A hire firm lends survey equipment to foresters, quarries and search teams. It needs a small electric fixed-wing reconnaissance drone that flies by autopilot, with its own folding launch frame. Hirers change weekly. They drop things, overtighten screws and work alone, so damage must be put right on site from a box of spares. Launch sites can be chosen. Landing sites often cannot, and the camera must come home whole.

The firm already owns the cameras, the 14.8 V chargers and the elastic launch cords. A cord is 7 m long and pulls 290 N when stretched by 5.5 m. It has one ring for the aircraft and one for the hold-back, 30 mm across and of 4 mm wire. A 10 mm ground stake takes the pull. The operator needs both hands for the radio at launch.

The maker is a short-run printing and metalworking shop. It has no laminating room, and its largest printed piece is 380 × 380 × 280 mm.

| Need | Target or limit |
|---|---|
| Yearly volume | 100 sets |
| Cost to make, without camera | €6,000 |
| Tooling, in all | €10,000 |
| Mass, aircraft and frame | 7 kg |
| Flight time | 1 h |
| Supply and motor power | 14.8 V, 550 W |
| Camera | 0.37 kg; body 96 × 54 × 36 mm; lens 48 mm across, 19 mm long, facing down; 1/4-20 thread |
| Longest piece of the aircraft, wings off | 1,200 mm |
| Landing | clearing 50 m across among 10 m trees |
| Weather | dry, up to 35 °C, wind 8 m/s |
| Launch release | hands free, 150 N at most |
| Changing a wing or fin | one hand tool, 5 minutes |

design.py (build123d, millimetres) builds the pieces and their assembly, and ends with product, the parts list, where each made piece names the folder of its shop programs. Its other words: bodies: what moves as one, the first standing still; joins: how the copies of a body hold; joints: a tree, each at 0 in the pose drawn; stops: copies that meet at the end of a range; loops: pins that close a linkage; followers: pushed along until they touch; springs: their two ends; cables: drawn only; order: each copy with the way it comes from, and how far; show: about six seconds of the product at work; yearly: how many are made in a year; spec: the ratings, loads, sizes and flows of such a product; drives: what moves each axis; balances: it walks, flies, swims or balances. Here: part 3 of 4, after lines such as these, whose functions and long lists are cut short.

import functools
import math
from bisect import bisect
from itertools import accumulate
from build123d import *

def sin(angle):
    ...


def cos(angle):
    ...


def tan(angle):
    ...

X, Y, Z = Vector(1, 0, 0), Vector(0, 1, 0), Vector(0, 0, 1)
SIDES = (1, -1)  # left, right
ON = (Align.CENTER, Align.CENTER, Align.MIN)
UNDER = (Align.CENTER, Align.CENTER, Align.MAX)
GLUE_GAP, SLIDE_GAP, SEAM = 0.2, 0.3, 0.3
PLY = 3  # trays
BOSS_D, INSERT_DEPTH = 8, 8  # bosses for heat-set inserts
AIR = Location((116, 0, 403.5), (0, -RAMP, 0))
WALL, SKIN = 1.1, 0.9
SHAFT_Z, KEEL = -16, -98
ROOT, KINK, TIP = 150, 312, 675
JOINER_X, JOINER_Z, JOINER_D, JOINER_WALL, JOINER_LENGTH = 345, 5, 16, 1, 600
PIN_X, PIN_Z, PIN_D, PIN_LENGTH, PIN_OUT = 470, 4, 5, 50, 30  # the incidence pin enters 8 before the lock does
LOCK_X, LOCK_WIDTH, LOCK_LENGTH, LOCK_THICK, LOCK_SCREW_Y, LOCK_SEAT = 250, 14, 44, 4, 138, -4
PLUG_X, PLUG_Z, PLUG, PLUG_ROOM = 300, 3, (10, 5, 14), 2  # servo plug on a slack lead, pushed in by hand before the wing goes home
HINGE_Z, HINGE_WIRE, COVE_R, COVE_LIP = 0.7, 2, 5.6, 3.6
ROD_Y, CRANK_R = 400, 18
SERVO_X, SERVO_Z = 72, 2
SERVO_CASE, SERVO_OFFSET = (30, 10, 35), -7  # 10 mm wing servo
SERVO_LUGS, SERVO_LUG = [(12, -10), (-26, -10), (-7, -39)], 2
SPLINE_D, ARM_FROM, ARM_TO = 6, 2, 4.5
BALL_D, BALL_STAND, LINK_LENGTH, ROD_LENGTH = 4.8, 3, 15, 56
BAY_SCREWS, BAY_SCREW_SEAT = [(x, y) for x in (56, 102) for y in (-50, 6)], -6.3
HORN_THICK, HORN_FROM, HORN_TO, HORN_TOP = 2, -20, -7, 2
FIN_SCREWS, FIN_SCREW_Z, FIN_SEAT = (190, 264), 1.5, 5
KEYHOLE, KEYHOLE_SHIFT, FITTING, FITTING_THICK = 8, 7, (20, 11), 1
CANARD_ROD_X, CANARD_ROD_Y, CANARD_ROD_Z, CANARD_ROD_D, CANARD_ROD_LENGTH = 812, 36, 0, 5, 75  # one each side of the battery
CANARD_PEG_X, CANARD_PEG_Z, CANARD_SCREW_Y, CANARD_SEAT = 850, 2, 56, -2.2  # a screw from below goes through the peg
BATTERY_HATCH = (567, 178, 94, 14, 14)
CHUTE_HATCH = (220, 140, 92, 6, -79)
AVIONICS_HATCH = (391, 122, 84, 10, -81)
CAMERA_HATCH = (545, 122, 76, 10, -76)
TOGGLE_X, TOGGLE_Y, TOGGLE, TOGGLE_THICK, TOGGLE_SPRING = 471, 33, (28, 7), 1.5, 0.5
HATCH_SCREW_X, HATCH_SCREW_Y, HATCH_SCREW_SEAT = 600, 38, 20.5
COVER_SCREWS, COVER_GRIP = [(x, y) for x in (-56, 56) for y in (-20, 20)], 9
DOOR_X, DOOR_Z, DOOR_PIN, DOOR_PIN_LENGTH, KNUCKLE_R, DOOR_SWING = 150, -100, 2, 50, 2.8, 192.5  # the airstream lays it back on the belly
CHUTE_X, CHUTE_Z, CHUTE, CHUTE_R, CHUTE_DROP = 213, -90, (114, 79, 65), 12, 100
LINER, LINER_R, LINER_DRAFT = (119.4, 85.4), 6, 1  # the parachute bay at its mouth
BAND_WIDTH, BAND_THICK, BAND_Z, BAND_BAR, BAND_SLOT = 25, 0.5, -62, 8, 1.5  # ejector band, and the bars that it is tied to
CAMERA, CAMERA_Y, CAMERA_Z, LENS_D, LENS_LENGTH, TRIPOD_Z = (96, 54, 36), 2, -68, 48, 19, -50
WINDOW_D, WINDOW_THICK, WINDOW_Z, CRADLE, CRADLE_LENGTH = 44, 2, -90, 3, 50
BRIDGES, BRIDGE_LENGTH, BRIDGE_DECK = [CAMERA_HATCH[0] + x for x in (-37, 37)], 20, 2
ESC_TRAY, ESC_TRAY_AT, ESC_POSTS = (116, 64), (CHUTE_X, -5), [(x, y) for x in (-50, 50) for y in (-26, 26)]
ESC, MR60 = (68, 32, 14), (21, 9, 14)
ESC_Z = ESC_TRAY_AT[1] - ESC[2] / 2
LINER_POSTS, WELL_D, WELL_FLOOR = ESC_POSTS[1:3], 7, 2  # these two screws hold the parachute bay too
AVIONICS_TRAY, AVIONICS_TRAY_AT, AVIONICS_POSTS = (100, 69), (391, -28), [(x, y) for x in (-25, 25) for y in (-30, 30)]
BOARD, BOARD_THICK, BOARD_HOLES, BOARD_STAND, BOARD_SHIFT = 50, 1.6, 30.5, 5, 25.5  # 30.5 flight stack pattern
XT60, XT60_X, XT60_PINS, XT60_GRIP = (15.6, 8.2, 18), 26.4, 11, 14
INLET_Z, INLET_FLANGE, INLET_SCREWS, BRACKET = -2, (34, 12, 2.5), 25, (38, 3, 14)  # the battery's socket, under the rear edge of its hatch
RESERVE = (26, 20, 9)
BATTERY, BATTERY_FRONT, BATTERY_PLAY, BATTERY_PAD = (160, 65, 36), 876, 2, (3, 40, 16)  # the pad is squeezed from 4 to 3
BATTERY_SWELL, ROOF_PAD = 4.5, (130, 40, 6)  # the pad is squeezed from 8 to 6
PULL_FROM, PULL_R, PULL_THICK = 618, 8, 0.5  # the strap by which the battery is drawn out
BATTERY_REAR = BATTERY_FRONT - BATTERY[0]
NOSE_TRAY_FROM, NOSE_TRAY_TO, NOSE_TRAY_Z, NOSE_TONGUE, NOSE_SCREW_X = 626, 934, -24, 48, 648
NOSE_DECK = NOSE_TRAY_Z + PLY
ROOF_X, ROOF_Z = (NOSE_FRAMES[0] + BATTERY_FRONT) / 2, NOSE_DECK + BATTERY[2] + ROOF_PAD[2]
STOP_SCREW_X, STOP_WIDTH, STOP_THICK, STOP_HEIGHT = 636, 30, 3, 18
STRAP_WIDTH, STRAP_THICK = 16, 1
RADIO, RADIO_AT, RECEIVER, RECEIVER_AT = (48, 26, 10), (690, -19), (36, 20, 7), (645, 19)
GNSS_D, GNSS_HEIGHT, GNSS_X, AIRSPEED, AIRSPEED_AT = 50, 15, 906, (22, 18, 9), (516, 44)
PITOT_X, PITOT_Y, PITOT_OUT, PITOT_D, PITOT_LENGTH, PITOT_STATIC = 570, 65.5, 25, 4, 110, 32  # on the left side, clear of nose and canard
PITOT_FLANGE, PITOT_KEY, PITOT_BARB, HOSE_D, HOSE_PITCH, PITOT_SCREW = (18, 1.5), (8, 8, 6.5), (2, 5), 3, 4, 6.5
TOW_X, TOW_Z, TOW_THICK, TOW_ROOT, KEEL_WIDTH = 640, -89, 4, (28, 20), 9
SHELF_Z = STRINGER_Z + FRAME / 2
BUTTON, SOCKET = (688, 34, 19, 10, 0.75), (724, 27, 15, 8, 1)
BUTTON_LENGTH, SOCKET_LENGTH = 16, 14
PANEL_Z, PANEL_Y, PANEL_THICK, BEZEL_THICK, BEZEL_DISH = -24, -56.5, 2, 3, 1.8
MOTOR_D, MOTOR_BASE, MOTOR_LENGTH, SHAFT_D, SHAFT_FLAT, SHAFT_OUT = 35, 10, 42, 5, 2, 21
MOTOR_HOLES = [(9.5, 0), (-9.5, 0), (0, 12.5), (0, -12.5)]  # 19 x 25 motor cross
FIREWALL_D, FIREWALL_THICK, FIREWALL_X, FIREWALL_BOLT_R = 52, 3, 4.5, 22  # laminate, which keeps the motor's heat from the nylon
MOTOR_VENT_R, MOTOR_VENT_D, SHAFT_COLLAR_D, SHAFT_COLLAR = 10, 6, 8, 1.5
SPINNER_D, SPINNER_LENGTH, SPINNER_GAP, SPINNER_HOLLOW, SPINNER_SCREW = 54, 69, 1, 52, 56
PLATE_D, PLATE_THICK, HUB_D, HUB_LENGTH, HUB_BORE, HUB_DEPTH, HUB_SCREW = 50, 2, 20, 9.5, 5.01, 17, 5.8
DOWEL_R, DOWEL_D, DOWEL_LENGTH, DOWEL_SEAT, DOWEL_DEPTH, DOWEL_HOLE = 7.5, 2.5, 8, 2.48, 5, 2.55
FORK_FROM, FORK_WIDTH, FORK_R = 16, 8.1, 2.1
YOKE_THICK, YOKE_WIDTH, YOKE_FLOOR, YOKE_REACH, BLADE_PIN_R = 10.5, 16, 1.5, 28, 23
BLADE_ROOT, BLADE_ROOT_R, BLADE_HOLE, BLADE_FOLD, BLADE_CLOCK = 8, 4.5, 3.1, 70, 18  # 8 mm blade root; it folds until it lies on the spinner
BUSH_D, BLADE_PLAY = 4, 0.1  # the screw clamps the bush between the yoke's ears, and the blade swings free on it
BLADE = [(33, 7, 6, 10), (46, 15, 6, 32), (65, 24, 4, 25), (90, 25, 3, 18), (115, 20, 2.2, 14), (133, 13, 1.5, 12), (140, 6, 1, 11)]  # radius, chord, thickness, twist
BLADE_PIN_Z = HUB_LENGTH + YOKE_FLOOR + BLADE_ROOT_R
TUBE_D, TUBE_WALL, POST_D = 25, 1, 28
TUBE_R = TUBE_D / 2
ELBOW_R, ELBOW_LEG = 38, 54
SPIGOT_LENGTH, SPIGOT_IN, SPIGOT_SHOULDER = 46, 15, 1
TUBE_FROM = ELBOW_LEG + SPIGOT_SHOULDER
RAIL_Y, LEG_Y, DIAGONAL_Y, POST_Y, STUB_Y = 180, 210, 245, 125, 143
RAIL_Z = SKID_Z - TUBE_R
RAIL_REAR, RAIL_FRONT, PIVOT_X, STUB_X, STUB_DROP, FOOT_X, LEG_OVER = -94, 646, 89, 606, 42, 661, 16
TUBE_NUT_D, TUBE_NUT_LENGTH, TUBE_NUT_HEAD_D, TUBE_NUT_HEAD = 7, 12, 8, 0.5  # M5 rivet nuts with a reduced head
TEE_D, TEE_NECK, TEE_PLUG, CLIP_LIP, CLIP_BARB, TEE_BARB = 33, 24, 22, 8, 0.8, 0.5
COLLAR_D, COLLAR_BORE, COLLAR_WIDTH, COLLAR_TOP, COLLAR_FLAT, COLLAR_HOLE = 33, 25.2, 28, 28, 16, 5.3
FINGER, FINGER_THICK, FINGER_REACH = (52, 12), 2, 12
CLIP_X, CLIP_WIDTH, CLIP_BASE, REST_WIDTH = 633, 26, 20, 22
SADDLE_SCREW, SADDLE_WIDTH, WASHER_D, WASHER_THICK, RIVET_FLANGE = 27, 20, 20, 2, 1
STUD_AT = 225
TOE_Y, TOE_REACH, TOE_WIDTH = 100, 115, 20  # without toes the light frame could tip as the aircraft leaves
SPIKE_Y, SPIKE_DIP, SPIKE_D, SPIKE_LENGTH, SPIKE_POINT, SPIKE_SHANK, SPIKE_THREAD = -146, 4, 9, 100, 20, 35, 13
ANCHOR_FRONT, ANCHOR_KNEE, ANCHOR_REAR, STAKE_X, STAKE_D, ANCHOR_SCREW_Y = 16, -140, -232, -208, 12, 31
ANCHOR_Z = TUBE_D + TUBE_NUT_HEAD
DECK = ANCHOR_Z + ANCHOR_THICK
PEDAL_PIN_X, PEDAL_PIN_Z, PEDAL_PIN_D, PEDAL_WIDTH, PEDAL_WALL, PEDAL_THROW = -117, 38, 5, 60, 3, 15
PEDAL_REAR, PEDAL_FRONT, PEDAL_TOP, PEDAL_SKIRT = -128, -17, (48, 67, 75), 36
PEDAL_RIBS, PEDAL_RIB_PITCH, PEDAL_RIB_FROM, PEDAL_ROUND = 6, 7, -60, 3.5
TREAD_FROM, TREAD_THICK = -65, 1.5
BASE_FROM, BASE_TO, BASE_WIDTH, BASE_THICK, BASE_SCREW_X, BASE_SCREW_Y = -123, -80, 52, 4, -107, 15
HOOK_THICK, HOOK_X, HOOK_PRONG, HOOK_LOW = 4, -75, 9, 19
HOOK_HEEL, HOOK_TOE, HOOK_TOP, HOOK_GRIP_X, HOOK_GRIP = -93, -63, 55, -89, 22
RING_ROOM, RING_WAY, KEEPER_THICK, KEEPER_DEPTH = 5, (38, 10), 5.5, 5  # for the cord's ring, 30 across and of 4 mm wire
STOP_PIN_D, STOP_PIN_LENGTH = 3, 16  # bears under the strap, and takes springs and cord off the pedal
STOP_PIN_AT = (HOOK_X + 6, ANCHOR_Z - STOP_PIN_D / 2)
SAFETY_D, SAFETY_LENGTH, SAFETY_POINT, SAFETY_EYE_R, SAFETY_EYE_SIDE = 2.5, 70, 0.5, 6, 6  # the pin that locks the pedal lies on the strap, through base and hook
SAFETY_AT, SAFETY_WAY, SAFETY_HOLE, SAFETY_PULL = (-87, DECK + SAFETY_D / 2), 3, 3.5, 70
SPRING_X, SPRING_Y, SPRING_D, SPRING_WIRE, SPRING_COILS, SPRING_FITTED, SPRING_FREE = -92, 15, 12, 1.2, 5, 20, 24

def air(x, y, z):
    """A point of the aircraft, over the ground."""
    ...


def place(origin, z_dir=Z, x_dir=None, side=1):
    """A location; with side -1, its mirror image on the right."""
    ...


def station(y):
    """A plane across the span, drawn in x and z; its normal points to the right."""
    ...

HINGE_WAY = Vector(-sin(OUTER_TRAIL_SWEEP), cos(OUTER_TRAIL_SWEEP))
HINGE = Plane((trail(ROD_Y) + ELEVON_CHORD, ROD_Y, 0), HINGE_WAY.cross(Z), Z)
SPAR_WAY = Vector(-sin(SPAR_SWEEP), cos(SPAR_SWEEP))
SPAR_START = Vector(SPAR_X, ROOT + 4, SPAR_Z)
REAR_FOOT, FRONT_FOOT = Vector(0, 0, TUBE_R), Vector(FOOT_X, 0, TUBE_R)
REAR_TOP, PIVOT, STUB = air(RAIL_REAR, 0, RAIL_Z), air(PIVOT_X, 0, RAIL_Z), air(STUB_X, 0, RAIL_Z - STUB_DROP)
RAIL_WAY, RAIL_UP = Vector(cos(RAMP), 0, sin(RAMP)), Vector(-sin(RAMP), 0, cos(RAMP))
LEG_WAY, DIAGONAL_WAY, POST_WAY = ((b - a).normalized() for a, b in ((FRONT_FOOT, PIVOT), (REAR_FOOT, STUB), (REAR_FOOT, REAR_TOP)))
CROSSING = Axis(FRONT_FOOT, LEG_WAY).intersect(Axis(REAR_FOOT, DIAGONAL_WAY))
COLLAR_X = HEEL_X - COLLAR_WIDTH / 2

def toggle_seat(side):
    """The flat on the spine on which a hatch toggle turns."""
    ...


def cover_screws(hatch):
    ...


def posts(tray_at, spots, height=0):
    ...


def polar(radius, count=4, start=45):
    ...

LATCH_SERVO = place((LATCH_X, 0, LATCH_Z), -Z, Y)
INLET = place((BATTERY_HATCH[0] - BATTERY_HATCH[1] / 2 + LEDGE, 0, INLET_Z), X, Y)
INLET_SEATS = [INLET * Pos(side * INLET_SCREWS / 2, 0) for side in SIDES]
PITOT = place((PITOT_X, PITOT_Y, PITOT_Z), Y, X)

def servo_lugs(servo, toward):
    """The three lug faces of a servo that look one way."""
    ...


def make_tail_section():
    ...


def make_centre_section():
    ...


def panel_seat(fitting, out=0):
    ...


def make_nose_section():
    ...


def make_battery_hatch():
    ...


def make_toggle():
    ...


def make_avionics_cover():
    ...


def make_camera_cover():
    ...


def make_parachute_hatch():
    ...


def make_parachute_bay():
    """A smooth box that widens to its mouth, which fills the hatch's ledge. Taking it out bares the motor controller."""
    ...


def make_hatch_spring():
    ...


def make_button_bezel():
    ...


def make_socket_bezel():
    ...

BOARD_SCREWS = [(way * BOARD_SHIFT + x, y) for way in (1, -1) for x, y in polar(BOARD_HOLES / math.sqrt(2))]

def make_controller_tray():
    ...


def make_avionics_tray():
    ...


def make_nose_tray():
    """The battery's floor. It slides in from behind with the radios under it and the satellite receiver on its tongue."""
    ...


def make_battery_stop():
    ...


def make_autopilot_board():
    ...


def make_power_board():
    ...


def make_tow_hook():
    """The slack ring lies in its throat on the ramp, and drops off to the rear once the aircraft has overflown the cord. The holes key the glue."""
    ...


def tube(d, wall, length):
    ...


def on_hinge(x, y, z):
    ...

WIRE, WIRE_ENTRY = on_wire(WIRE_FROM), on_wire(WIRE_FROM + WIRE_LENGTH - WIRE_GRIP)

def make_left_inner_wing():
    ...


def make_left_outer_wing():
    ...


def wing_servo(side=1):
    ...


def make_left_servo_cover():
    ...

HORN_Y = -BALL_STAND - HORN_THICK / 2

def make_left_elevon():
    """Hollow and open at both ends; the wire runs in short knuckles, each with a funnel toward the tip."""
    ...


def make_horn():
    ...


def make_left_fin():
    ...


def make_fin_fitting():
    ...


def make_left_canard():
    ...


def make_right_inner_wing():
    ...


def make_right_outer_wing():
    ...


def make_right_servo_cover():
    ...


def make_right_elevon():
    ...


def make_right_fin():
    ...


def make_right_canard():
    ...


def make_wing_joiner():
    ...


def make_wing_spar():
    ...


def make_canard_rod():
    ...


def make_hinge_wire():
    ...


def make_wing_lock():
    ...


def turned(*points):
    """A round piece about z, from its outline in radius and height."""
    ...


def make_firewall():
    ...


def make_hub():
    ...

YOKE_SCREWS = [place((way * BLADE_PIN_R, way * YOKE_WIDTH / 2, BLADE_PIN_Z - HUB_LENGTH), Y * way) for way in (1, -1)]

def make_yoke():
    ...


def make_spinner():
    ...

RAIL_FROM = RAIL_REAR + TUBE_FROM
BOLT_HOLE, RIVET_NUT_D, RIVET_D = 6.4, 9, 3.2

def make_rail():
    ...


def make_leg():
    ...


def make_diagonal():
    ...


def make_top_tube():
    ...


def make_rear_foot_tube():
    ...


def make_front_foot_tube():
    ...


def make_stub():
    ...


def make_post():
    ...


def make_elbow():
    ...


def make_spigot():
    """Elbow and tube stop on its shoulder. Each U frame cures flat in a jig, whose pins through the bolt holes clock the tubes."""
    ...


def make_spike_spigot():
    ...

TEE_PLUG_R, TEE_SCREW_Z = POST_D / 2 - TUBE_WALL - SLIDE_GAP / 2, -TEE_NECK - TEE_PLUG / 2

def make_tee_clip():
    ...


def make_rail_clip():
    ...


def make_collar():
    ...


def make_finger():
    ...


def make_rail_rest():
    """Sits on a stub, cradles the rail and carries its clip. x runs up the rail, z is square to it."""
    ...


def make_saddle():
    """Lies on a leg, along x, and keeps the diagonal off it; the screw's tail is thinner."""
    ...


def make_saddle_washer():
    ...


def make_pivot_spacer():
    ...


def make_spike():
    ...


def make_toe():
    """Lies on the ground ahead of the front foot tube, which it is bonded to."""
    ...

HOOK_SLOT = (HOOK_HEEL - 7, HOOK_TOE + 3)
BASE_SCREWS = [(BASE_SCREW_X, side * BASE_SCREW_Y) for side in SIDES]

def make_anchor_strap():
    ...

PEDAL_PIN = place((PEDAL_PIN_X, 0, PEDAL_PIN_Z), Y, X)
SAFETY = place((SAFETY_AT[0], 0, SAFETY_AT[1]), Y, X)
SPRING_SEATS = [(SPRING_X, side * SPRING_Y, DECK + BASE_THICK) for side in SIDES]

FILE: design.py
def make_pedal_base():
    with BuildPart() as base:
        with BuildSketch(Plane.XY.offset(DECK)):
            with Locations(((BASE_FROM + BASE_TO) / 2, 0)):
                RectangleRounded(BASE_TO - BASE_FROM, BASE_WIDTH, 3)
            with Locations((BASE_TO, 0)):
                Rectangle(2 * (BASE_TO - HOOK_SLOT[0]), HOOK_THICK + 2, mode=Mode.SUBTRACT)
        extrude(amount=BASE_THICK)
        with BuildSketch(*[station(side * (HOOK_THICK + 2 + KEEPER_THICK) / 2) for side in SIDES]):  # keepers, under which the ring cannot climb the prong
            under, top = DECK + RING_ROOM, DECK + RING_ROOM + KEEPER_DEPTH
            Polygon((PEDAL_PIN_X, DECK), (BASE_TO, DECK), (BASE_TO, under), (HOOK_X, under), (HOOK_X + 3, under + 2), (HOOK_X + 3, top), (PEDAL_PIN_X, top), align=None)
        extrude(amount=KEEPER_THICK / 2, both=True)
        with BuildSketch(Plane.XZ):  # lugs
            with Locations((PEDAL_PIN_X, PEDAL_PIN_Z)):
                Circle(5.5)
                Polygon((-5.5, 0), (-5.5, -6), (11, -6), (4, 3.7), align=None)
        extrude(amount=BASE_WIDTH / 2 - 3, both=True)
        with Locations(*[((BASE_FROM + BASE_TO) / 2, side * (BASE_WIDTH / 2 - 2), DECK) for side in SIDES]):  # ribs
            Box(BASE_TO - BASE_FROM - 6, 4, 10, align=ON)
        with Locations(PEDAL_PIN):
            Box(24, 14, HOOK_THICK + 2 * SLIDE_GAP, mode=Mode.SUBTRACT)
            Hole((PEDAL_PIN_D + SLIDE_GAP) / 2)
        with Locations(*SPRING_SEATS):
            Cylinder(SPRING_D / 2 - SPRING_WIRE - 0.5, 4, align=ON)
        with Locations(*[(x, y, DECK) for x, y in BASE_SCREWS]):
            Cylinder(BOSS_D / 2 + 1, INSERT_DEPTH, align=ON)
            Cylinder(2.5, INSERT_DEPTH, align=ON, mode=Mode.SUBTRACT)
        with Locations(SAFETY * Pos(0, 0, BASE_WIDTH / 2)):  # guide for the safety pin
            CounterSinkHole(SAFETY_WAY / 2, SAFETY_WAY / 2 + 1, counter_sink_angle=60)
    return base.part


def pedal_side(inset):
    rear, middle, front = (z - inset for z in PEDAL_TOP)
    with BuildSketch(Plane.XZ) as side:
        with BuildLine():
            top = ThreePointArc((PEDAL_REAR + inset, rear), ((PEDAL_REAR + PEDAL_FRONT) / 2, middle), (PEDAL_FRONT - inset, front))
            Polyline(top @ 1, (PEDAL_FRONT - inset, PEDAL_SKIRT - inset), (PEDAL_REAR + inset, DECK + 1 - inset), top @ 0)
        make_face()
    return side.sketch


# The toe wall ends where it meets the strap at full throw.
TOE_Z = PEDAL_PIN_Z + (DECK - PEDAL_PIN_Z + (PEDAL_FRONT - PEDAL_PIN_X) * sin(PEDAL_THROW)) / cos(PEDAL_THROW)

def make_pedal():
    with BuildPart() as room:
        extrude(pedal_side(PEDAL_WALL), amount=PEDAL_WIDTH / 2 - PEDAL_WALL, both=True)
        with Locations(*[(x, y, z + SPRING_FITTED) for x, y, z in SPRING_SEATS]):
            Cylinder(SPRING_D / 2 + 1, 20, align=ON, mode=Mode.SUBTRACT)
            Cylinder(SPRING_D / 2 - SPRING_WIRE - 0.5, 4, align=UNDER, mode=Mode.SUBTRACT)
        with Locations((HOOK_GRIP_X, 0, HOOK_TOP - 5)):  # ribs that hold the hook
            Box(HOOK_GRIP, HOOK_THICK + 6, 30, align=ON, mode=Mode.SUBTRACT)
    with BuildPart() as pedal:
        extrude(pedal_side(0), amount=PEDAL_WIDTH / 2, both=True)
        fillet(pedal.faces().filter_by(GeomType.CYLINDER)[0].edges(), PEDAL_ROUND)
        with BuildSketch(Plane.XZ):  # raised tread
            add(Plane.XZ.to_local_coords(pedal_side(-TREAD_THICK)))
            with Locations(((TREAD_FROM + PEDAL_FRONT - PEDAL_ROUND) / 2, PEDAL_TOP[1])):
                Rectangle(PEDAL_FRONT - PEDAL_ROUND - TREAD_FROM, 30, mode=Mode.INTERSECT)
        extrude(amount=PEDAL_WIDTH / 2 - PEDAL_ROUND, both=True)
        add(room.part, mode=Mode.SUBTRACT)
        with Locations((PEDAL_FRONT, 0, TOE_Z)):  # way out for the cord's ring
            Box(3 * PEDAL_WALL, PEDAL_WIDTH - 2 * PEDAL_WALL, 40, align=UNDER, mode=Mode.SUBTRACT)
        with BuildSketch(Plane.YZ.offset(PEDAL_FRONT)):  # it stays open when the pedal is right down
            with Locations((0, TOE_Z)):
                RectangleRounded(RING_WAY[0], 2 * RING_WAY[1], 3)
        extrude(amount=1.5 * PEDAL_WALL, both=True, mode=Mode.SUBTRACT)
        with Locations((HOOK_GRIP_X, 0, HOOK_TOP)):
            Box(HOOK_GRIP + 2, HOOK_THICK + GLUE_GAP, 8, align=UNDER, mode=Mode.SUBTRACT)
        with BuildSketch(Plane.XZ):  # ribs
            for k in range(PEDAL_RIBS):
                x = PEDAL_RIB_FROM + k * PEDAL_RIB_PITCH
                with Locations((x, max(hit[0].Z for hit in pedal.part.find_intersection_points(Axis((x, 0, 0), Z))) - 0.6)):
                    Circle(1.7)
        extrude(amount=PEDAL_WIDTH / 2 - 6, both=True)
        with Locations(PEDAL_PIN):
            Hole((PEDAL_PIN_D + GLUE_GAP) / 2)
    return pedal.part


def make_release_hook():
    with BuildPart() as hook:
        with BuildSketch(Plane.XZ):
            with BuildLine():
                eye = CenterArc((PEDAL_PIN_X, PEDAL_PIN_Z), 6, 115, 170)
                FilletPolyline(eye @ 0, (HOOK_GRIP_X - 8, HOOK_TOP), (BASE_TO, HOOK_TOP), (HOOK_X - 8, DECK - 2), (HOOK_X, DECK - 2), (HOOK_X, DECK + HOOK_PRONG),
                               (HOOK_X + 6, DECK + HOOK_PRONG), (HOOK_TOE, HOOK_LOW), (HOOK_HEEL, HOOK_LOW), (HOOK_HEEL - 2, PEDAL_PIN_Z + 3), eye @ 1, radius=2)
            make_face()
            with Locations((PEDAL_PIN_X, PEDAL_PIN_Z)):
                Circle((PEDAL_PIN_D + GLUE_GAP) / 2, mode=Mode.SUBTRACT)
            with Locations(STOP_PIN_AT):
                Circle(STOP_PIN_D / 2, mode=Mode.SUBTRACT)
            with Locations(SAFETY_AT):
                Circle(SAFETY_HOLE / 2, mode=Mode.SUBTRACT)
        extrude(amount=HOOK_THICK / 2, both=True)
    return hook.part


def make_safety_pin():
    with BuildPart() as pin:
        with BuildLine() as path:
            shank = Line((0, 0), (0, SAFETY_LENGTH))
            eye = JernArc(shank @ 1, Y, SAFETY_EYE_R, 180)
            side = Line(eye @ 1, eye @ 1 - Y * SAFETY_EYE_SIDE)
            JernArc(side @ 1, -Y, SAFETY_EYE_R, 90)
        with BuildSketch(Plane.XZ):
            Circle(SAFETY_D / 2)
        sweep(path=path.line)
        chamfer(pin.edges().sort_by(Axis.Y)[0], SAFETY_POINT)
    return pin.part


def make_pedal_spring():
    return tube(SPRING_D, SPRING_WIRE, SPRING_FITTED)


# ---------------------------------------------------------------- Bought units and standard parts

def block(size, radius=1):
    with BuildPart() as unit:
        Box(*size, align=ON)
        fillet(unit.edges(), radius)
    return unit.part


def disc(d, height):
    with BuildPart() as unit:
        Cylinder(d / 2, height, align=ON)
    return unit.part


def make_motor_stator():
    """Mounting face at z = 0, the stator behind it at -z."""
    with BuildPart() as stator:
        add(turned((SHAFT_D / 2 + 0.02, 0), (MOTOR_D / 2 - 2, 0), (MOTOR_D / 2, -2), (MOTOR_D / 2, -MOTOR_BASE), (14, -MOTOR_BASE),
                   (14, 5 - MOTOR_LENGTH), (SHAFT_D / 2 + 0.02, 5 - MOTOR_LENGTH)))
        with Locations(*MOTOR_HOLES):
            Hole(1.5, 6)
        with Locations(*polar(MOTOR_VENT_R)):
            Hole(MOTOR_VENT_D / 2)
    return stator.part


def make_motor_rotor():
    with BuildPart() as rotor:
        add(turned((0, SHAFT_OUT), (SHAFT_D / 2 - 0.4, SHAFT_OUT), (SHAFT_D / 2, SHAFT_OUT - 0.4), (SHAFT_D / 2, 4.9 - MOTOR_LENGTH), (14.5, 4.9 - MOTOR_LENGTH),
                   (14.5, -MOTOR_BASE - 0.1), (MOTOR_D / 2, -MOTOR_BASE - 0.1), (MOTOR_D / 2, 3 - MOTOR_LENGTH), (MOTOR_D / 2 - 4, -MOTOR_LENGTH), (0, -MOTOR_LENGTH)))
        with Locations((0, SHAFT_FLAT + 1, SHAFT_OUT)):
            Box(SHAFT_D, 2, 14, align=UNDER, mode=Mode.SUBTRACT)
        with Locations((0, 0, SHAFT_COLLAR)):  # its collar takes the thrust to the bearing
            Cylinder(SHAFT_COLLAR_D / 2, SHAFT_COLLAR - 0.1, align=UNDER)
        with Locations(*polar(MOTOR_VENT_R)):
            Hole(MOTOR_VENT_D / 2)
    return rotor.part


def blade_section(radius, chord, thick, twist):
    halves = [Edge.make_spline([(way * chord / 2, 0), (0, way * thick / 2), (-way * chord / 2, 0)], [(0, way), (0, -way)]) for way in (1, -1)]
    return Plane.YZ.offset(radius - BLADE_PIN_R).rotated((twist, 0, 0)) * Wire(halves)


def make_blade():
    """x runs out from the pin, z aft."""
    with BuildPart() as blade:
        add(Solid.make_loft([blade_section(*row) for row in BLADE]))
        with BuildSketch(Plane.XZ):
            SlotCenterPoint((BLADE_ROOT_R, 0), (0, 0), 2 * BLADE_ROOT_R)
            Circle((BUSH_D + BLADE_PLAY) / 2, mode=Mode.SUBTRACT)
        extrude(amount=(BLADE_ROOT - BLADE_PLAY) / 2, both=True)
    return blade.part


def make_servo_case():
    """The output stands on z = 0; the lugs lie in the middle of its thickness."""
    with BuildPart() as case:
        with Locations((SERVO_OFFSET, 0)):
            Box(*SERVO_CASE, align=UNDER)
        fillet(case.edges(), 1)
        with BuildSketch(Plane.XZ):
            with Locations(*SERVO_LUGS):
                RectangleRounded(9, 9, 3)
                Circle(1.2, mode=Mode.SUBTRACT)
        extrude(amount=SERVO_LUG / 2, both=True)
        Hole(SPLINE_D / 2 + 0.02, 6)
    return case.part


def make_servo_output():
    with BuildPart() as output:
        with BuildSketch(Plane.XY.offset(ARM_FROM)):
            with BuildLine():
                CenterArc((0, 0), 4.5, 0, 360)
                CenterArc((CRANK_R, 0), 3, 0, 360)
            make_hull()
            with Locations((CRANK_R, 0)):  # M2
                Circle(1, mode=Mode.SUBTRACT)
        extrude(amount=ARM_TO - ARM_FROM)
        with Locations((0, 0, ARM_FROM)):
            Cylinder(SPLINE_D / 2, ARM_FROM + 6, align=UNDER)
    return output.part


def make_link_ball():
    with BuildPart() as ball:
        Sphere(BALL_D / 2)
        Cylinder(1.6, BALL_STAND, align=UNDER)
        with Locations((0, 0, 1.9)):
            Box(BALL_D, BALL_D, 2, align=ON, mode=Mode.SUBTRACT)
        Hole(1.05)
    return ball.part


def make_link_end():
    with BuildPart() as end:
        Cylinder(BALL_D / 2 + 1.2, 2.6)
        with Locations(place((BALL_D / 2 + 0.6, 0, 0), X)):
            Cylinder(2, LINK_LENGTH - BALL_D / 2 - 0.6, align=ON)
        Sphere(BALL_D / 2 + 0.02, mode=Mode.SUBTRACT)
        with Locations(place((LINK_LENGTH, 0, 0), X)):
            Hole(1, 9)
    return end.part


def make_camera():
    with BuildPart() as camera:
        with Locations((0, CAMERA_Y)):
            add(block(CAMERA, 2))
        Cylinder(LENS_D / 2, LENS_LENGTH, align=UNDER)
        with Locations(place((0, CAMERA_Y - CAMERA[1] / 2, TRIPOD_Z - CAMERA_Z), -Y)):  # 1/4-20 tripod thread
            Hole(6.35 / 2, 7.5)
    return camera.part


def make_strap(width, height):
    with BuildPart() as strap:
        with BuildSketch(Plane.YZ):
            RectangleRounded(width + 2 * STRAP_THICK, height + 2 * STRAP_THICK, STRAP_THICK)
            Rectangle(width, height, mode=Mode.SUBTRACT)
        extrude(amount=STRAP_WIDTH / 2, both=True)
    return strap.part


def make_battery_strap():
    """Round the pack's front and sides, with a bight under the hatch."""
    with BuildPart() as strap:
        for inset, mode in ((0, Mode.ADD), (PULL_THICK, Mode.SUBTRACT)):
            with BuildSketch():
                with Locations(((PULL_FROM + BATTERY_FRONT + PULL_THICK) / 2, 0)):
                    outline = Rectangle(BATTERY_FRONT + PULL_THICK - PULL_FROM - 2 * inset, BATTERY[1] + 2 * (PULL_THICK - inset))
                rear, front = outline.vertices().group_by(Axis.X)
                fillet(rear, PULL_R - inset)
                fillet(front, 2 + PULL_THICK - inset)
            extrude(amount=STRAP_WIDTH, mode=mode)
    return strap.part


def make_ejector_band():
    """Stretched over the pack from 70 to 140, it pushes with 20 N through a stroke of 33."""
    wall_y, top = LINER[1] / 2 - SKIN / 2 - (BAND_Z - CHUTE_HATCH[4]) * tan(LINER_DRAFT), CHUTE_Z + CHUTE[2] + BAND_THICK / 2
    bar = SKIN + BAND_BAR * tan(LINER_DRAFT)
    half = [(wall_y - (bar + BAND_THICK) / 2, BAND_Z + BAND_BAR / 2), ((CHUTE[1] + BAND_THICK) / 2, top)]
    with BuildPart() as band:
        with BuildSketch(Plane.YZ):
            with BuildLine():
                FilletPolyline(*half, *[(-y, z) for y, z in reversed(half)], radius=CHUTE_R + BAND_THICK / 2)
            trace(line_width=BAND_THICK)
            with Locations(*[(side * wall_y, BAND_Z) for side in SIDES]):  # eyes
                Rectangle(bar + 2 * BAND_THICK, BAND_BAR + 2 * BAND_THICK)
                Rectangle(bar, BAND_BAR, mode=Mode.SUBTRACT)
        extrude(amount=BAND_WIDTH / 2, both=True)
    return band.part


def make_pitot_tube():
    """The flange bears on z = 0 and the probe points along x. Its mouth leads to one barb, its four static holes to the other."""
    with BuildPart() as probe:
        with BuildLine() as path:
            FilletPolyline((0, 0, 0), (0, 0, PITOT_OUT), (PITOT_LENGTH, 0, PITOT_OUT), radius=2 * PITOT_D)
        with BuildSketch():
            Circle(PITOT_D / 2)
        sweep(path=path.line)
        Cylinder(PITOT_FLANGE[0] / 2, PITOT_FLANGE[1], align=ON)
        Box(*PITOT_KEY, align=UNDER)
        with Locations(*[(0, side * PITOT_SCREW) for side in SIDES]):
            Cylinder(1.2, 4, mode=Mode.SUBTRACT)
        with Locations(*[(0, side * HOSE_PITCH / 2, -PITOT_KEY[2]) for side in SIDES]):
            Cylinder(PITOT_BARB[0] / 2, PITOT_BARB[1], align=UNDER)
        with Locations(place((PITOT_LENGTH, 0, PITOT_OUT), X)):
            Hole(1, PITOT_STATIC / 2)
        with Locations(*[place((PITOT_LENGTH - PITOT_STATIC, 0, PITOT_OUT), way) for way in (Y, Z)]):
            Hole(0.4)
    return probe.part


def make_motor_controller():
    with BuildPart() as controller:
        add(block(ESC, 2))
        extrude(place((-ESC[0] / 2, 0, ESC[2] / 2), -X, Y) * plug_nose(MR60, 0), amount=-8, mode=Mode.SUBTRACT)
    return controller.part


def make_battery_socket():
    """The flange bears on z = 0."""
    with BuildPart() as socket:
        with BuildSketch():
            SlotOverall(*INLET_FLANGE[:2])
            with GridLocations(INLET_SCREWS, 0, 2, 1):
                Circle(1.6, mode=Mode.SUBTRACT)
            Rectangle(*XT60[:2], mode=Mode.SUBTRACT)
        extrude(amount=INLET_FLANGE[2])
        with Locations((0, 0, INLET_FLANGE[2])):
            add(make_socket(XT60, 8))
    return socket.part


def make_socket(size, depth):
    """A keyed socket whose mouth is at z = 0."""
    with BuildPart() as socket:
        Box(*size, align=UNDER)
        extrude(plug_nose(size, 0), amount=-depth, mode=Mode.SUBTRACT)
    return socket.part


def plug_nose(size, play):
    with BuildSketch() as nose:
        Rectangle(size[0] - 2 - play, size[1] - 2 - play)
        chamfer(nose.vertices().group_by(Axis.X)[-1], size[1] / 5)
    return nose.sketch


def make_plug(size, depth, play):
    with BuildPart() as plug:
        Box(*size, align=ON)
        extrude(plug_nose(size, play), amount=-depth)
    return plug.part


def make_panel_part(thread, length, crown):
    """A button or socket with a low head at z = 0, and a fine thread under it."""
    r = thread / 2
    return turned((0, crown), (r - 1.5, crown), (r - 1.5, 2), (r + 0.8, 2), (r + 1.5, 1), (r + 1.5, 0), (r, 0), (r, -10), (r - 1, -10), (r - 1, -length), (0, -length))


def make_tube_cap():
    return turned((0, 3), (TUBE_R - 2, 3), (TUBE_R, 1), (TUBE_R, 0), (TUBE_R - TUBE_WALL + 0.045, 0), (TUBE_R - TUBE_WALL + 0.045, -12), (8.5, -12), (8.5, 0), (0, 0))


def make_rivet_nut():
    return turned((3, RIVET_FLANGE), (6, RIVET_FLANGE), (6, 0), (RIVET_NUT_D / 2, 0), (RIVET_NUT_D / 2, -14), (3, -14))


def make_tube_nut():
    return turned((2.5, TUBE_NUT_HEAD), (TUBE_NUT_HEAD_D / 2, TUBE_NUT_HEAD), (TUBE_NUT_HEAD_D / 2, 0), (TUBE_NUT_D / 2, 0),
                  (TUBE_NUT_D / 2, -TUBE_NUT_LENGTH), (2.5, -TUBE_NUT_LENGTH))


def make_thumb_screw():
    """DIN 464 M4 x 12."""
    return turned((0, -12), (1.6, -12), (2, -11.6), (2, 0), (4, 0), (4, 6), (8, 6), (8, 9.5), (0, 9.5))


def screw(d, length, head, high, kind="button"):
    """The head bears on z = 0; a countersunk one ends there."""
    r, rim = d / 2, head / 2
    top = {"button": [(rim, 0), (rim, 0.15 * high), (0.85 * rim, 0.55 * high), (0.45 * rim, high), (0, high)],
           "cap": [(rim, 0), (rim, high), (0, high)], "sunk": [(rim, 0), (0, 0)]}[kind]
    with BuildPart() as piece:
        add(turned((0, -length), (0.8 * r, -length), (r, 0.2 * r - length), (r, r - rim if kind == "sunk" else 0), *top))
        with BuildSketch(Plane.XY.offset(top[-1][1])):
            RegularPolygon(0.36 * d, 6)
        extrude(amount=-0.35 * d, mode=Mode.SUBTRACT)
    return piece.part


def button_screw(d, length):
    return screw(d, length, {3: 5.7, 4: 7.6, 5: 9.5, 6: 10.5}[d], 0.55 * d)


def sunk_screw(length):
    return screw(3, length, 6.72, 0, "sunk")


def tapping_screw(d, length):
    return screw(d, length, {2.2: 4.2, 2.9: 5.5, 3.5: 6.7, 4.2: 8}[d], 0.8 * d)


def nut(d, flats, high):
    with BuildPart() as piece:
        with BuildSketch():
            RegularPolygon(flats / 2, 6, major_radius=False)
            Circle(d / 2, mode=Mode.SUBTRACT)
        extrude(amount=high)
    return piece.part


def ring(bore, outside, high):
    return tube(outside, (outside - bore) / 2, high)


def insert(d, length):
    return turned((d / 2, 0), (d / 2 + 0.5, 0), (d / 2 + 0.5, -length), (d / 2, -length))


def set_screw(d, length):
    return turned((0, 0), (d / 2, 0), (d / 2, 0.12 * d - length), (0.38 * d, -length), (0, -length))


def blind_rivet(d, length):
    return turned((0, 0.3 * d), (0.8 * d, 0.3 * d), (d, 0.1 * d), (d, 0), (d / 2, 0), (d / 2, -length), (0, -length))


# ---------------------------------------------------------------- Where the pieces stand

def both(origin, z_dir=Z, x_dir=None):
    return [place(origin, z_dir, x_dir, side) for side in SIDES]


def along(start, way, y):
    """A frame tube beyond its elbow, on both sides; the right one is turned half round."""
    return [place(start + way * TUBE_FROM + Y * y * side, way, Y.cross(way) * side) for side in SIDES]


def across(centre, half, x_dir=X):
    return place(centre - Y * (half - TUBE_FROM), Y, x_dir)


CORNERS = [(centre + Y * half * side, way, side) for centre, half, way in
           ((REAR_FOOT, DIAGONAL_Y, DIAGONAL_WAY), (STUB, DIAGONAL_Y, -DIAGONAL_WAY), (FRONT_FOOT, LEG_Y, LEG_WAY), (REAR_TOP, RAIL_Y, RAIL_WAY)) for side in SIDES]
ELBOWS = [place(corner, (Y * side).cross(way), Y * side) for corner, way, side in CORNERS]
SPIKE_WAY = Vector(cos(SPIKE_DIP), 0, sin(SPIKE_DIP))
SPIGOTS = [place(corner + out * (ELBOW_LEG - SPIGOT_IN), out) for corner, way, side in CORNERS for out in (Y * -side, way)]
SPIKE_SPIGOT = 10  # the right end of the front foot tube
POST_FRONT = Y.cross(POST_WAY)
TEES = [at for centre, way in ((REAR_FOOT, -POST_WAY), (REAR_TOP, POST_WAY)) for at in both(centre + Y * POST_Y, way, POST_FRONT)]
TUBE_NUTS = [at for centre, out in ((REAR_FOOT + Y * ANCHOR_SCREW_Y, Z), (CROSSING - LEG_WAY * SADDLE_SCREW + Y * LEG_Y, Y), (air(COLLAR_X, RAIL_Y, RAIL_Z), RAIL_UP))
             for at in both(centre + out * TUBE_R, out)]
LEG_FACE = LEG_Y + TUBE_R + WASHER_THICK
WASHER = 1.6  # ISO 7089 M6

PROPELLER = place((-SPINNER_GAP, 0, SHAFT_Z), -X, Vector(0, -cos(BLADE_CLOCK), sin(BLADE_CLOCK)))
MOTOR = place((FIREWALL_X, 0, SHAFT_Z), -X, Y)
BLADES = [PROPELLER * Rot(0, 0, turn) * Pos(BLADE_PIN_R, 0, BLADE_PIN_Z) for turn in (0, 180)]
ARM_BALL, HORN_BALL = on_hinge(SERVO_X, 0, SERVO_Z - CRANK_R), on_hinge(0, 0, HINGE_Z - CRANK_R)
ROD_WAY = (ARM_BALL - HORN_BALL).normalized()
BALLS = [*both(ARM_BALL, HINGE_WAY), *both(HORN_BALL, HINGE_WAY)]
SERVO_SCREWS = [*(at for side in SIDES for at in servo_lugs(wing_servo(side), Z)), *servo_lugs(LATCH_SERVO, X)]
FIN_SEATS = [place((x, TIP + FIN_SEAT, FIN_SCREW_Z), Y, X, side) for side in SIDES for x in FIN_SCREWS]
TRAY_POSTS = [place(at, -Z) for at in posts(ESC_TRAY_AT, ESC_POSTS, PLY) + posts(AVIONICS_TRAY_AT, AVIONICS_POSTS, PLY)]
NOSE_SEAT, STOP_SEAT = (Pos(x, 0, NOSE_TRAY_Z) for x in (NOSE_SCREW_X, STOP_SCREW_X))
HATCH_SEATS = both((HATCH_SCREW_X, HATCH_SCREW_Y, BATTERY_HATCH[4]))
COVER_SEATS = [place((x, y, hatch[4]), -Z) for hatch in (AVIONICS_HATCH, CAMERA_HATCH) for x, y in cover_screws(hatch)]
FIREWALL_SEATS = [MOTOR * Pos(spot) for spot in polar(FIREWALL_BOLT_R)]
BOARD_SEATS = [place(at, -Z) for at in posts(AVIONICS_TRAY_AT, BOARD_SCREWS)]
# The boards hang under their tray, so that all their sockets face the belly hatch.
AUTOPILOT, POWER = (place((AVIONICS_TRAY_AT[0] + way * BOARD_SHIFT, 0, AVIONICS_TRAY_AT[1] - BOARD_STAND), -Z, -X) for way in (1, -1))
RESERVE_SEAT = Pos(AUTOPILOT.position.X, 0, AVIONICS_TRAY_AT[1] + PLY)
BATTERY_PLUG = INLET * Pos(0, 0, INLET_FLANGE[2])
CONTROLLER_PLUG = POWER * place((XT60_X, 0, BOARD_THICK + XT60[1] / 2), X, Y)
MOTOR_PLUG = place((ESC_TRAY_AT[0] - ESC[0] / 2, 0, ESC_Z), -X, Y)
DOOR = place((DOOR_X, 0, DOOR_Z), Y, Z)

if __name__ == "__main__":
    elbow, spigot, tee_clip, rail, leg, diagonal = make_elbow(), make_spigot(), make_tee_clip(), make_rail(), make_leg(), make_diagonal()
    post, stub, tube_cap, rail_rest, rail_clip, collar = make_post(), make_stub(), make_tube_cap(), make_rail_rest(), make_rail_clip(), make_collar()
    finger, saddle, saddle_washer, pivot_spacer, rivet_nut = make_finger(), make_saddle(), make_saddle_washer(), make_pivot_spacer(), make_rivet_nut()
    toe = make_toe()
    servo_case, servo_output, link_ball, link_end = make_servo_case(), make_servo_output(), make_link_ball(), make_link_end()
    wing_spar, wing_lock, hinge_wire, horn, fin_fitting = make_wing_spar(), make_wing_lock(), make_hinge_wire(), make_horn(), make_fin_fitting()
    blade, toggle, pedal_spring, canard_rod, tube_nut = make_blade(), make_toggle(), make_pedal_spring(), make_canard_rod(), make_tube_nut()
    root_socket, root_plug = make_socket(PLUG, 6), make_plug(PLUG, 6, -0.06)
    xt60_plug, blade_bush = make_plug((*XT60[:2], XT60_GRIP), 8, -0.06), ring(3.05, BUSH_D, FORK_WIDTH)
    camera_strap, screw_st29 = make_strap(CAMERA[1], CAMERA[2] + BRIDGE_DECK), tapping_screw(2.9, 9.5)
    insert_m3, insert_m4, washer_m6, nut_m2, nut_m3 = insert(3, 5), insert(4, 6), ring(6.4, 12, WASHER), nut(2, 4, 2.2), nut(3, 5.5, 4)
    screw_m3x8, screw_m4x10, screw_st22 = button_screw(3, 8), button_screw(4, 10), tapping_screw(2.2, 6.5)
    board_spacer, pushrod, incidence_pin = ring(3.2, 6, BOARD_STAND), turned((0, 0), (1, 0), (1, -ROD_LENGTH), (0, -ROD_LENGTH)), disc(PIN_D, PIN_LENGTH)
    toggle_seats = [toggle_seat(side) for side in SIDES]
    assembly = Compound(children=[
        across(REAR_FOOT, DIAGONAL_Y, Z) * make_rear_foot_tube(),  # Rear foot tube-1
        across(FRONT_FOOT, LEG_Y, SPIKE_WAY) * make_front_foot_tube(),  # Front foot tube-1
        across(REAR_TOP, RAIL_Y) * make_top_tube(),  # Top tube-1
        *[at * elbow for at in ELBOWS],  # Elbow
        *[at * spigot for k, at in enumerate(SPIGOTS) if k != SPIKE_SPIGOT],  # Spigot
        place(SPIGOTS[SPIKE_SPIGOT].position, Y, SPIKE_WAY) * make_spike_spigot(),  # Spike spigot-1
        *[at * diagonal for at in along(REAR_FOOT, DIAGONAL_WAY, DIAGONAL_Y)],  # Diagonal
        *[at * leg for at in along(FRONT_FOOT, LEG_WAY, LEG_Y)],  # Leg
        *[AIR * at * rail for at in both((RAIL_FROM, RAIL_Y, RAIL_Z), X, -Z)],  # Rail
        *[at * stub for at in both(STUB + Y * STUB_Y, Y)],  # Stub
        *[at * tube_cap for at in both(STUB + Y * STUB_Y, -Y) + both(air(RAIL_FRONT, RAIL_Y, RAIL_Z), RAIL_WAY)],  # Tube cap
        *[at * post for at in both(REAR_FOOT + Y * POST_Y + POST_WAY * TEE_NECK, POST_WAY, POST_FRONT)],  # Post
        *[at * tee_clip for at in TEES],  # Tee clip
        *[at * place((POST_D / 2, 0, TEE_SCREW_Z), X) * tapping_screw(3.5, 9.5) for at in TEES],  # Tee screw
        *[at * tube_nut for at in TUBE_NUTS],  # Tube nut
        *[at * rail_rest for at in both(STUB + Y * RAIL_Y, RAIL_UP, RAIL_WAY)],  # Rail rest
        *[AIR * Pos(CLIP_X - CLIP_WIDTH / 2, side * RAIL_Y, RAIL_Z) * place((0, 0, 0), X, Y) * rail_clip for side in SIDES],  # Rail clip
        *[AIR * at * tapping_screw(4.2, 16) for at in both((CLIP_X, RAIL_Y, RAIL_Z - TEE_NECK - 6), -Z)],  # Clip screw
        *[AIR * Pos(COLLAR_X - COLLAR_WIDTH / 2, side * RAIL_Y, RAIL_Z) * place((0, 0, 0), X, Y) * collar for side in SIDES],  # Collar
        *[AIR * at * finger for at in both((COLLAR_X, RAIL_Y, RAIL_Z + COLLAR_TOP), Z, X)],  # Finger
        *[AIR * at * button_screw(5, 30) for at in both((COLLAR_X, RAIL_Y, RAIL_Z + COLLAR_TOP + FINGER_THICK))],  # Collar screw
        *[at * saddle_washer for at in both(PIVOT + Y * LEG_Y, Y, LEG_WAY)],  # Saddle washer
        *[at * pivot_spacer for at in both(PIVOT + Y * (RAIL_Y + TUBE_R), Y)],  # Pivot spacer
        *[at * button_screw(6, 70) for at in both(PIVOT + Y * LEG_FACE, Y)],  # Rail bolt
        *[at * washer_m6 for at in both(PIVOT + Y * (RAIL_Y - TUBE_R), -Y) + both(CROSSING + Y * (LEG_Y - TUBE_R), -Y)],  # Washer
        *[at * nut(6, 10, 7) for at in both(PIVOT + Y * (RAIL_Y - TUBE_R - WASHER), -Y) + [place(FRONT_FOOT + Y * SPIKE_Y + SPIKE_WAY * TUBE_R, SPIKE_WAY)]],  # Frame nut
        *[at * saddle for at in both(CROSSING + Y * LEG_Y, Y, LEG_WAY)],  # Saddle
        *[at * button_screw(5, 12) for at in both(CROSSING - LEG_WAY * SADDLE_SCREW + Y * LEG_FACE, Y)],  # Saddle screw
        *[at * rivet_nut for at in both(CROSSING + Y * (DIAGONAL_Y - TUBE_R), -Y)],  # Rivet nut
        *[at * button_screw(6, 50) for at in both(CROSSING + Y * (LEG_Y - TUBE_R - WASHER), -Y)],  # Crossing bolt
        *[at * blind_rivet(RIVET_D, 6) for at in both(REAR_FOOT + DIAGONAL_WAY * STUD_AT + Y * (DIAGONAL_Y - TUBE_R), -Y)],  # Strap stud
        *[at * blind_rivet(RIVET_D, 6) for at in both(REAR_FOOT + Y * POST_Y + POST_WAY * TUBE_R, POST_WAY)],  # Post stud
        place(FRONT_FOOT + Y * SPIKE_Y - SPIKE_WAY * TUBE_R, -SPIKE_WAY) * make_spike(),  # Spike-1
        *[at * toe for at in both(FRONT_FOOT + Y * TOE_Y, Z, X)],  # Toe
        Pos(0, 0, ANCHOR_Z) * make_anchor_strap(),  # Anchor strap-1
        *[at * button_screw(5, 16) for at in both((0, ANCHOR_SCREW_Y, DECK))],  # Anchor screw
        Pos() * make_pedal_base(),  # Pedal base-1
        *[place((x, y, ANCHOR_Z), -Z) * screw_m4x10 for x, y in BASE_SCREWS],  # Base screw
        Pos() * make_pedal(),  # Pedal-1
        Pos() * make_release_hook(),  # Release hook-1
        PEDAL_PIN * Pos(0, 0, -PEDAL_WIDTH / 2) * disc(PEDAL_PIN_D, PEDAL_WIDTH),  # Pedal pin-1
        place((STOP_PIN_AT[0], -STOP_PIN_LENGTH / 2, STOP_PIN_AT[1]), Y) * ring(STOP_PIN_D - 1.2, STOP_PIN_D + 0.04, STOP_PIN_LENGTH),  # Stop pin-1
        *[Pos(at) * pedal_spring for at in SPRING_SEATS],  # Pedal spring
        Pos(SAFETY.position - Y * BASE_WIDTH / 2) * make_safety_pin(),  # Safety pin-1

        AIR * make_tail_section(),  # Tail section-1
        AIR * make_centre_section(),  # Centre section-1
        AIR * make_nose_section(),  # Nose section-1
        AIR * make_left_canard(),  # Left canard-1
        AIR * make_right_canard(),  # Right canard-1
        *[AIR * at * canard_rod for at in both((CANARD_ROD_X, CANARD_ROD_Y, CANARD_ROD_Z), Y)],  # Canard rod
        *[AIR * at * screw_st22 for at in both((CANARD_PEG_X, CANARD_SCREW_Y, CANARD_SEAT), -Z)],  # Canard screw
        AIR * make_left_inner_wing(),  # Left inner wing-1
        AIR * make_right_inner_wing(),  # Right inner wing-1
        AIR * make_left_outer_wing(),  # Left outer wing-1
        AIR * make_right_outer_wing(),  # Right outer wing-1
        AIR * make_left_elevon(),  # Left elevon-1
        AIR * make_right_elevon(),  # Right elevon-1
        AIR * make_left_fin(),  # Left fin-1
        AIR * make_right_fin(),  # Right fin-1
        AIR * place((JOINER_X, -JOINER_LENGTH / 2, JOINER_Z), Y) * make_wing_joiner(),  # Wing joiner-1
        *[AIR * at * wing_spar for at in both(SPAR_START, SPAR_WAY)],  # Wing spar
        *[AIR * at * incidence_pin for at in both((PIN_X, ROOT - PIN_OUT, PIN_Z), Y)],  # Incidence pin
        *[AIR * at * wing_lock for at in both((LOCK_X, ROOT, 0), Z, Y)],  # Wing lock
        *[AIR * at * screw_m4x10 for at in both((LOCK_X, LOCK_SCREW_Y, LOCK_SEAT), -Z)],  # Lock screw

        *[AIR * at * root_socket for at in both((PLUG_X, ROOT, PLUG_Z), Y, X)],  # Root socket
        *[AIR * at * root_plug for at in both((PLUG_X, ROOT, PLUG_Z), Y, X)],  # Root plug
        *[AIR * at * hinge_wire for at in both(WIRE.position, HINGE_WAY)],  # Hinge wire
        *[AIR * at * horn for at in both(on_hinge(0, HORN_Y, HINGE_Z), Z, HINGE.x_dir)],  # Horn
        AIR * make_left_servo_cover(),  # Left servo cover-1
        AIR * make_right_servo_cover(),  # Right servo cover-1
        *[AIR * at * screw_st22 for side in SIDES for at in (place(on_hinge(x, y, BAY_SCREW_SEAT), -Z, side=side) for x, y in BAY_SCREWS)],  # Bay screw
        *[AIR * at * servo_case for at in (*map(wing_servo, SIDES), LATCH_SERVO)],  # Servo case
        *[AIR * at * servo_output for at in (*both(wing_servo().position, HINGE_WAY, -Z), place(LATCH_SERVO.position, -Z, -X))],  # Servo arm
        *[AIR * at * screw_st22 for at in SERVO_SCREWS],  # Servo screw
        *[AIR * at * link_ball for at in BALLS],  # Link ball
        *[AIR * at * link_end for at in both(ARM_BALL, HINGE_WAY, -ROD_WAY) + both(HORN_BALL, HINGE_WAY, ROD_WAY)],  # Link end
        *[AIR * at * pushrod for at in both((ARM_BALL + HORN_BALL + ROD_WAY * ROD_LENGTH) / 2, ROD_WAY)],  # Pushrod
        *[AIR * at * Pos(0, 0, 1.9) * screw(2, 8, 3.8, 2, "cap") for at in BALLS[:2]],  # Arm screw
        *[AIR * at * Pos(0, 0, 1.9) * screw(2, 10, 3.8, 2, "cap") for at in BALLS[2:]],  # Link screw
        *[AIR * at * nut_m2 for at in both(HORN_BALL - HINGE_WAY * (BALL_STAND + HORN_THICK), -HINGE_WAY)],  # Link nut
        *[AIR * at * fin_fitting for at in FIN_SEATS],  # Fin fitting
        *[AIR * at * Pos(0, 0, FITTING_THICK) * button_screw(4, 12) for at in FIN_SEATS],  # Fin screw
        *[at * insert_m4 for at in [AIR * at * Pos(0, 0, -FIN_SEAT) for at in FIN_SEATS] + [place((x, y, DECK), -Z) for x, y in BASE_SCREWS] + [AIR * STOP_SEAT]],  # Insert M4

        *[AIR * at * insert_m3 for at in FIREWALL_SEATS + TRAY_POSTS + [NOSE_SEAT] + HATCH_SEATS + toggle_seats + COVER_SEATS],  # Insert M3
        AIR * make_battery_hatch(),  # Battery hatch-1
        *[AIR * at * Pos(0, 0, HATCH_SCREW_SEAT - BATTERY_HATCH[4]) * button_screw(3, 12) for at in HATCH_SEATS],  # Hatch screw
        *[AIR * at * toggle for at in toggle_seats],  # Toggle
        *[AIR * at * Pos(0, 0, TOGGLE_THICK) * ring(3.2, 7, TOGGLE_SPRING) for at in toggle_seats],  # Toggle washer
        *[AIR * at * Pos(0, 0, TOGGLE_THICK + TOGGLE_SPRING) * screw_m3x8 for at in toggle_seats],  # Toggle screw
        AIR * Pos(BATTERY_FRONT - BATTERY[0] / 2, 0, NOSE_DECK) * block(BATTERY, 2),  # Battery-1
        AIR * Pos(0, 0, NOSE_DECK + 2) * make_battery_strap(),  # Battery strap-1
        AIR * Pos(ROOF_X, 0, ROOF_Z - ROOF_PAD[2]) * block(ROOF_PAD, 2.5),  # Roof pad-1
        AIR * Pos(BATTERY_REAR - BATTERY_PAD[0] / 2, 0, NOSE_DECK + STOP_HEIGHT - BATTERY_PAD[2]) * block(BATTERY_PAD, 0.5),  # Battery pad-1
        AIR * STOP_SEAT * Pos(0, 0, PLY) * make_battery_stop(),  # Battery stop-1
        AIR * STOP_SEAT * Pos(0, 0, PLY + STOP_THICK) * make_thumb_screw(),  # Stop screw-1
        AIR * Pos(ESC_TRAY_AT[0], 0, ESC_TRAY_AT[1]) * make_controller_tray(),  # Controller tray-1
        AIR * Pos(ESC_TRAY_AT[0], 0, ESC_TRAY_AT[1] - ESC[2]) * make_motor_controller(),  # Motor controller-1
        AIR * Pos(ESC_TRAY_AT[0], 0, ESC_Z + PLY / 2) * make_strap(ESC[1], ESC[2] + PLY),  # Controller strap-1
        AIR * MOTOR_PLUG * make_plug(MR60, 8, -0.06),  # Motor plug-1
        AIR * Pos(AVIONICS_TRAY_AT[0], 0, AVIONICS_TRAY_AT[1]) * make_avionics_tray(),  # Avionics tray-1
        *[AIR * at * Pos(0, 0, PLY) * screw_m3x8 for at in (TRAY_POSTS[0], *TRAY_POSTS[3:])],  # Tray screw
        AIR * AUTOPILOT * make_autopilot_board(),  # Autopilot board-1
        AIR * POWER * make_power_board(),  # Power board-1
        *[AIR * at * board_spacer for at in BOARD_SEATS[:4]],  # Damper
        *[AIR * at * board_spacer for at in BOARD_SEATS[4:]],  # Board spacer
        *[AIR * at * Pos(0, 0, BOARD_STAND + BOARD_THICK) * button_screw(3, 16) for at in BOARD_SEATS],  # Board screw
        *[AIR * at * Pos(0, 0, -PLY) * Rot(180, 0, 0) * nut_m3 for at in BOARD_SEATS],  # Board nut
        AIR * RESERVE_SEAT * block(RESERVE, 2),  # Reserve capacitor-1
        AIR * CONTROLLER_PLUG * make_socket(XT60, 8),  # Controller socket-1
        AIR * CONTROLLER_PLUG * xt60_plug,  # Controller plug-1
        AIR * INLET * make_battery_socket(),  # Battery socket-1
        *[AIR * at * Pos(0, 0, INLET_FLANGE[2]) * screw_st29 for at in INLET_SEATS],  # Socket screw
        AIR * BATTERY_PLUG * xt60_plug,  # Battery plug-1
        AIR * make_avionics_cover(),  # Avionics cover-1
        AIR * make_camera_cover(),  # Camera cover-1
        AIR * Pos(CAMERA_HATCH[0], 0, WINDOW_Z) * disc(WINDOW_D, WINDOW_THICK),  # Window-1
        AIR * Pos(CAMERA_HATCH[0], 0, CAMERA_Z) * make_camera(),  # Camera-1
        AIR * place((CAMERA_HATCH[0], CAMERA_Y - CAMERA[1] / 2 - CRADLE, TRIPOD_Z), -Y) * screw(6.35, 9, 11, 3, "cap"),  # Camera screw-1
        *[AIR * Pos(x, CAMERA_Y, CAMERA_Z + (CAMERA[2] - BRIDGE_DECK) / 2) * camera_strap for x in BRIDGES],  # Camera strap
        *[AIR * at * Pos(0, 0, COVER_GRIP) * button_screw(3, 14) for at in COVER_SEATS],  # Cover screw
        AIR * Pos(TOW_X, 0, TOW_Z) * make_tow_hook(),  # Tow hook-1
        AIR * make_parachute_hatch(),  # Parachute hatch-1
        AIR * DOOR * Pos(0, 0, -DOOR_PIN_LENGTH / 2) * disc(DOOR_PIN, DOOR_PIN_LENGTH),  # Hatch pin-1
        AIR * DOOR * make_hatch_spring(),  # Hatch spring-1
        AIR * Pos(CHUTE_X, 0, 0) * make_parachute_bay(),  # Parachute bay-1
        *[AIR * at * Pos(0, 0, PLY + WELL_FLOOR) * button_screw(3, 10) for at in TRAY_POSTS[1:3]],  # Liner screw
        AIR * Pos(CHUTE_X, 0, 0) * make_ejector_band(),  # Ejector band-1
        AIR * Pos(CHUTE_X, 0, CHUTE_Z) * block(CHUTE, CHUTE_R),  # Parachute-1
        AIR * NOSE_SEAT * make_nose_tray(),  # Nose tray-1
        AIR * NOSE_SEAT * Pos(0, 0, PLY) * sunk_screw(8),  # Sunk screw-1
        AIR * Pos(*RADIO_AT, NOSE_TRAY_Z - RADIO[2]) * block(RADIO),  # Telemetry radio-1
        AIR * Pos(*RECEIVER_AT, NOSE_TRAY_Z - RECEIVER[2]) * block(RECEIVER),  # Control receiver-1
        AIR * Pos(GNSS_X, 0, NOSE_DECK) * turned((0, 0), (GNSS_D / 2, 0), (GNSS_D / 2, GNSS_HEIGHT - 5), (GNSS_D / 2 - 5, GNSS_HEIGHT), (0, GNSS_HEIGHT)),  # Satellite receiver-1
        AIR * Pos(*AIRSPEED_AT, SHELF_Z) * block(AIRSPEED),  # Airspeed sensor-1
        AIR * PITOT * make_pitot_tube(),  # Pitot tube-1
        *[AIR * PITOT * Pos(0, side * PITOT_SCREW, PITOT_FLANGE[1]) * screw_st22 for side in SIDES],  # Probe screw
        AIR * panel_seat(BUTTON) * make_button_bezel(),  # Button bezel-1
        AIR * panel_seat(SOCKET) * make_socket_bezel(),  # Socket bezel-1
        AIR * panel_seat(BUTTON, BEZEL_THICK - BEZEL_DISH) * make_panel_part(BUTTON[3], BUTTON_LENGTH, 3),  # Arming button-1
        AIR * panel_seat(SOCKET, BEZEL_THICK - BEZEL_DISH) * make_panel_part(SOCKET[3], SOCKET_LENGTH, 2.5),  # Service socket-1
        AIR * panel_seat(BUTTON, -PANEL_THICK - 2) * nut(BUTTON[3], 13, 2),  # Button nut-1
        AIR * panel_seat(SOCKET, -PANEL_THICK - 2) * nut(SOCKET[3], 11, 2),  # Socket nut-1

        AIR * MOTOR * make_firewall(),  # Firewall-1
        *[AIR * at * Pos(0, 0, FIREWALL_THICK) * screw_m3x8 for at in FIREWALL_SEATS],  # Firewall screw
        AIR * MOTOR * make_motor_stator(),  # Motor stator-1
        *[AIR * MOTOR * Pos(x, y, FIREWALL_THICK) * screw_m3x8 for x, y in MOTOR_HOLES],  # Motor screw
        AIR * PROPELLER * Pos(0, 0, -FIREWALL_X - SPINNER_GAP) * make_motor_rotor(),  # Motor rotor-1
        AIR * MOTOR * Pos(0, 0, SHAFT_COLLAR) * ring(SHAFT_D + 0.1, SHAFT_COLLAR_D, FIREWALL_X + SPINNER_GAP - SHAFT_COLLAR),  # Hub spacer-1
        AIR * PROPELLER * make_hub(),  # Hub-1
        AIR * PROPELLER * place((0, SHAFT_FLAT + 8, HUB_SCREW), Y) * set_screw(4, 8),  # Hub screw-1
        AIR * PROPELLER * Pos(DOWEL_R, 0, HUB_LENGTH - DOWEL_LENGTH / 2) * disc(DOWEL_D, DOWEL_LENGTH),  # Hub dowel-1
        AIR * PROPELLER * Pos(0, 0, HUB_LENGTH) * make_yoke(),  # Yoke-1
        AIR * PROPELLER * Pos(0, 0, HUB_LENGTH + YOKE_THICK) * ring(8.4, 16, WASHER),  # Hub washer-1
        AIR * PROPELLER * Pos(0, 0, HUB_LENGTH + YOKE_THICK + WASHER) * nut(8, 13, 9.2),  # Hub nut-1
        *[AIR * at * blade for at in BLADES],  # Blade
        *[AIR * at * place((0, -FORK_WIDTH / 2, 0), Y) * blade_bush for at in BLADES],  # Blade bush
        *[AIR * PROPELLER * Pos(0, 0, HUB_LENGTH) * at * sunk_screw(YOKE_WIDTH) for at in YOKE_SCREWS],  # Blade screw
        AIR * PROPELLER * make_spinner(),  # Spinner-1
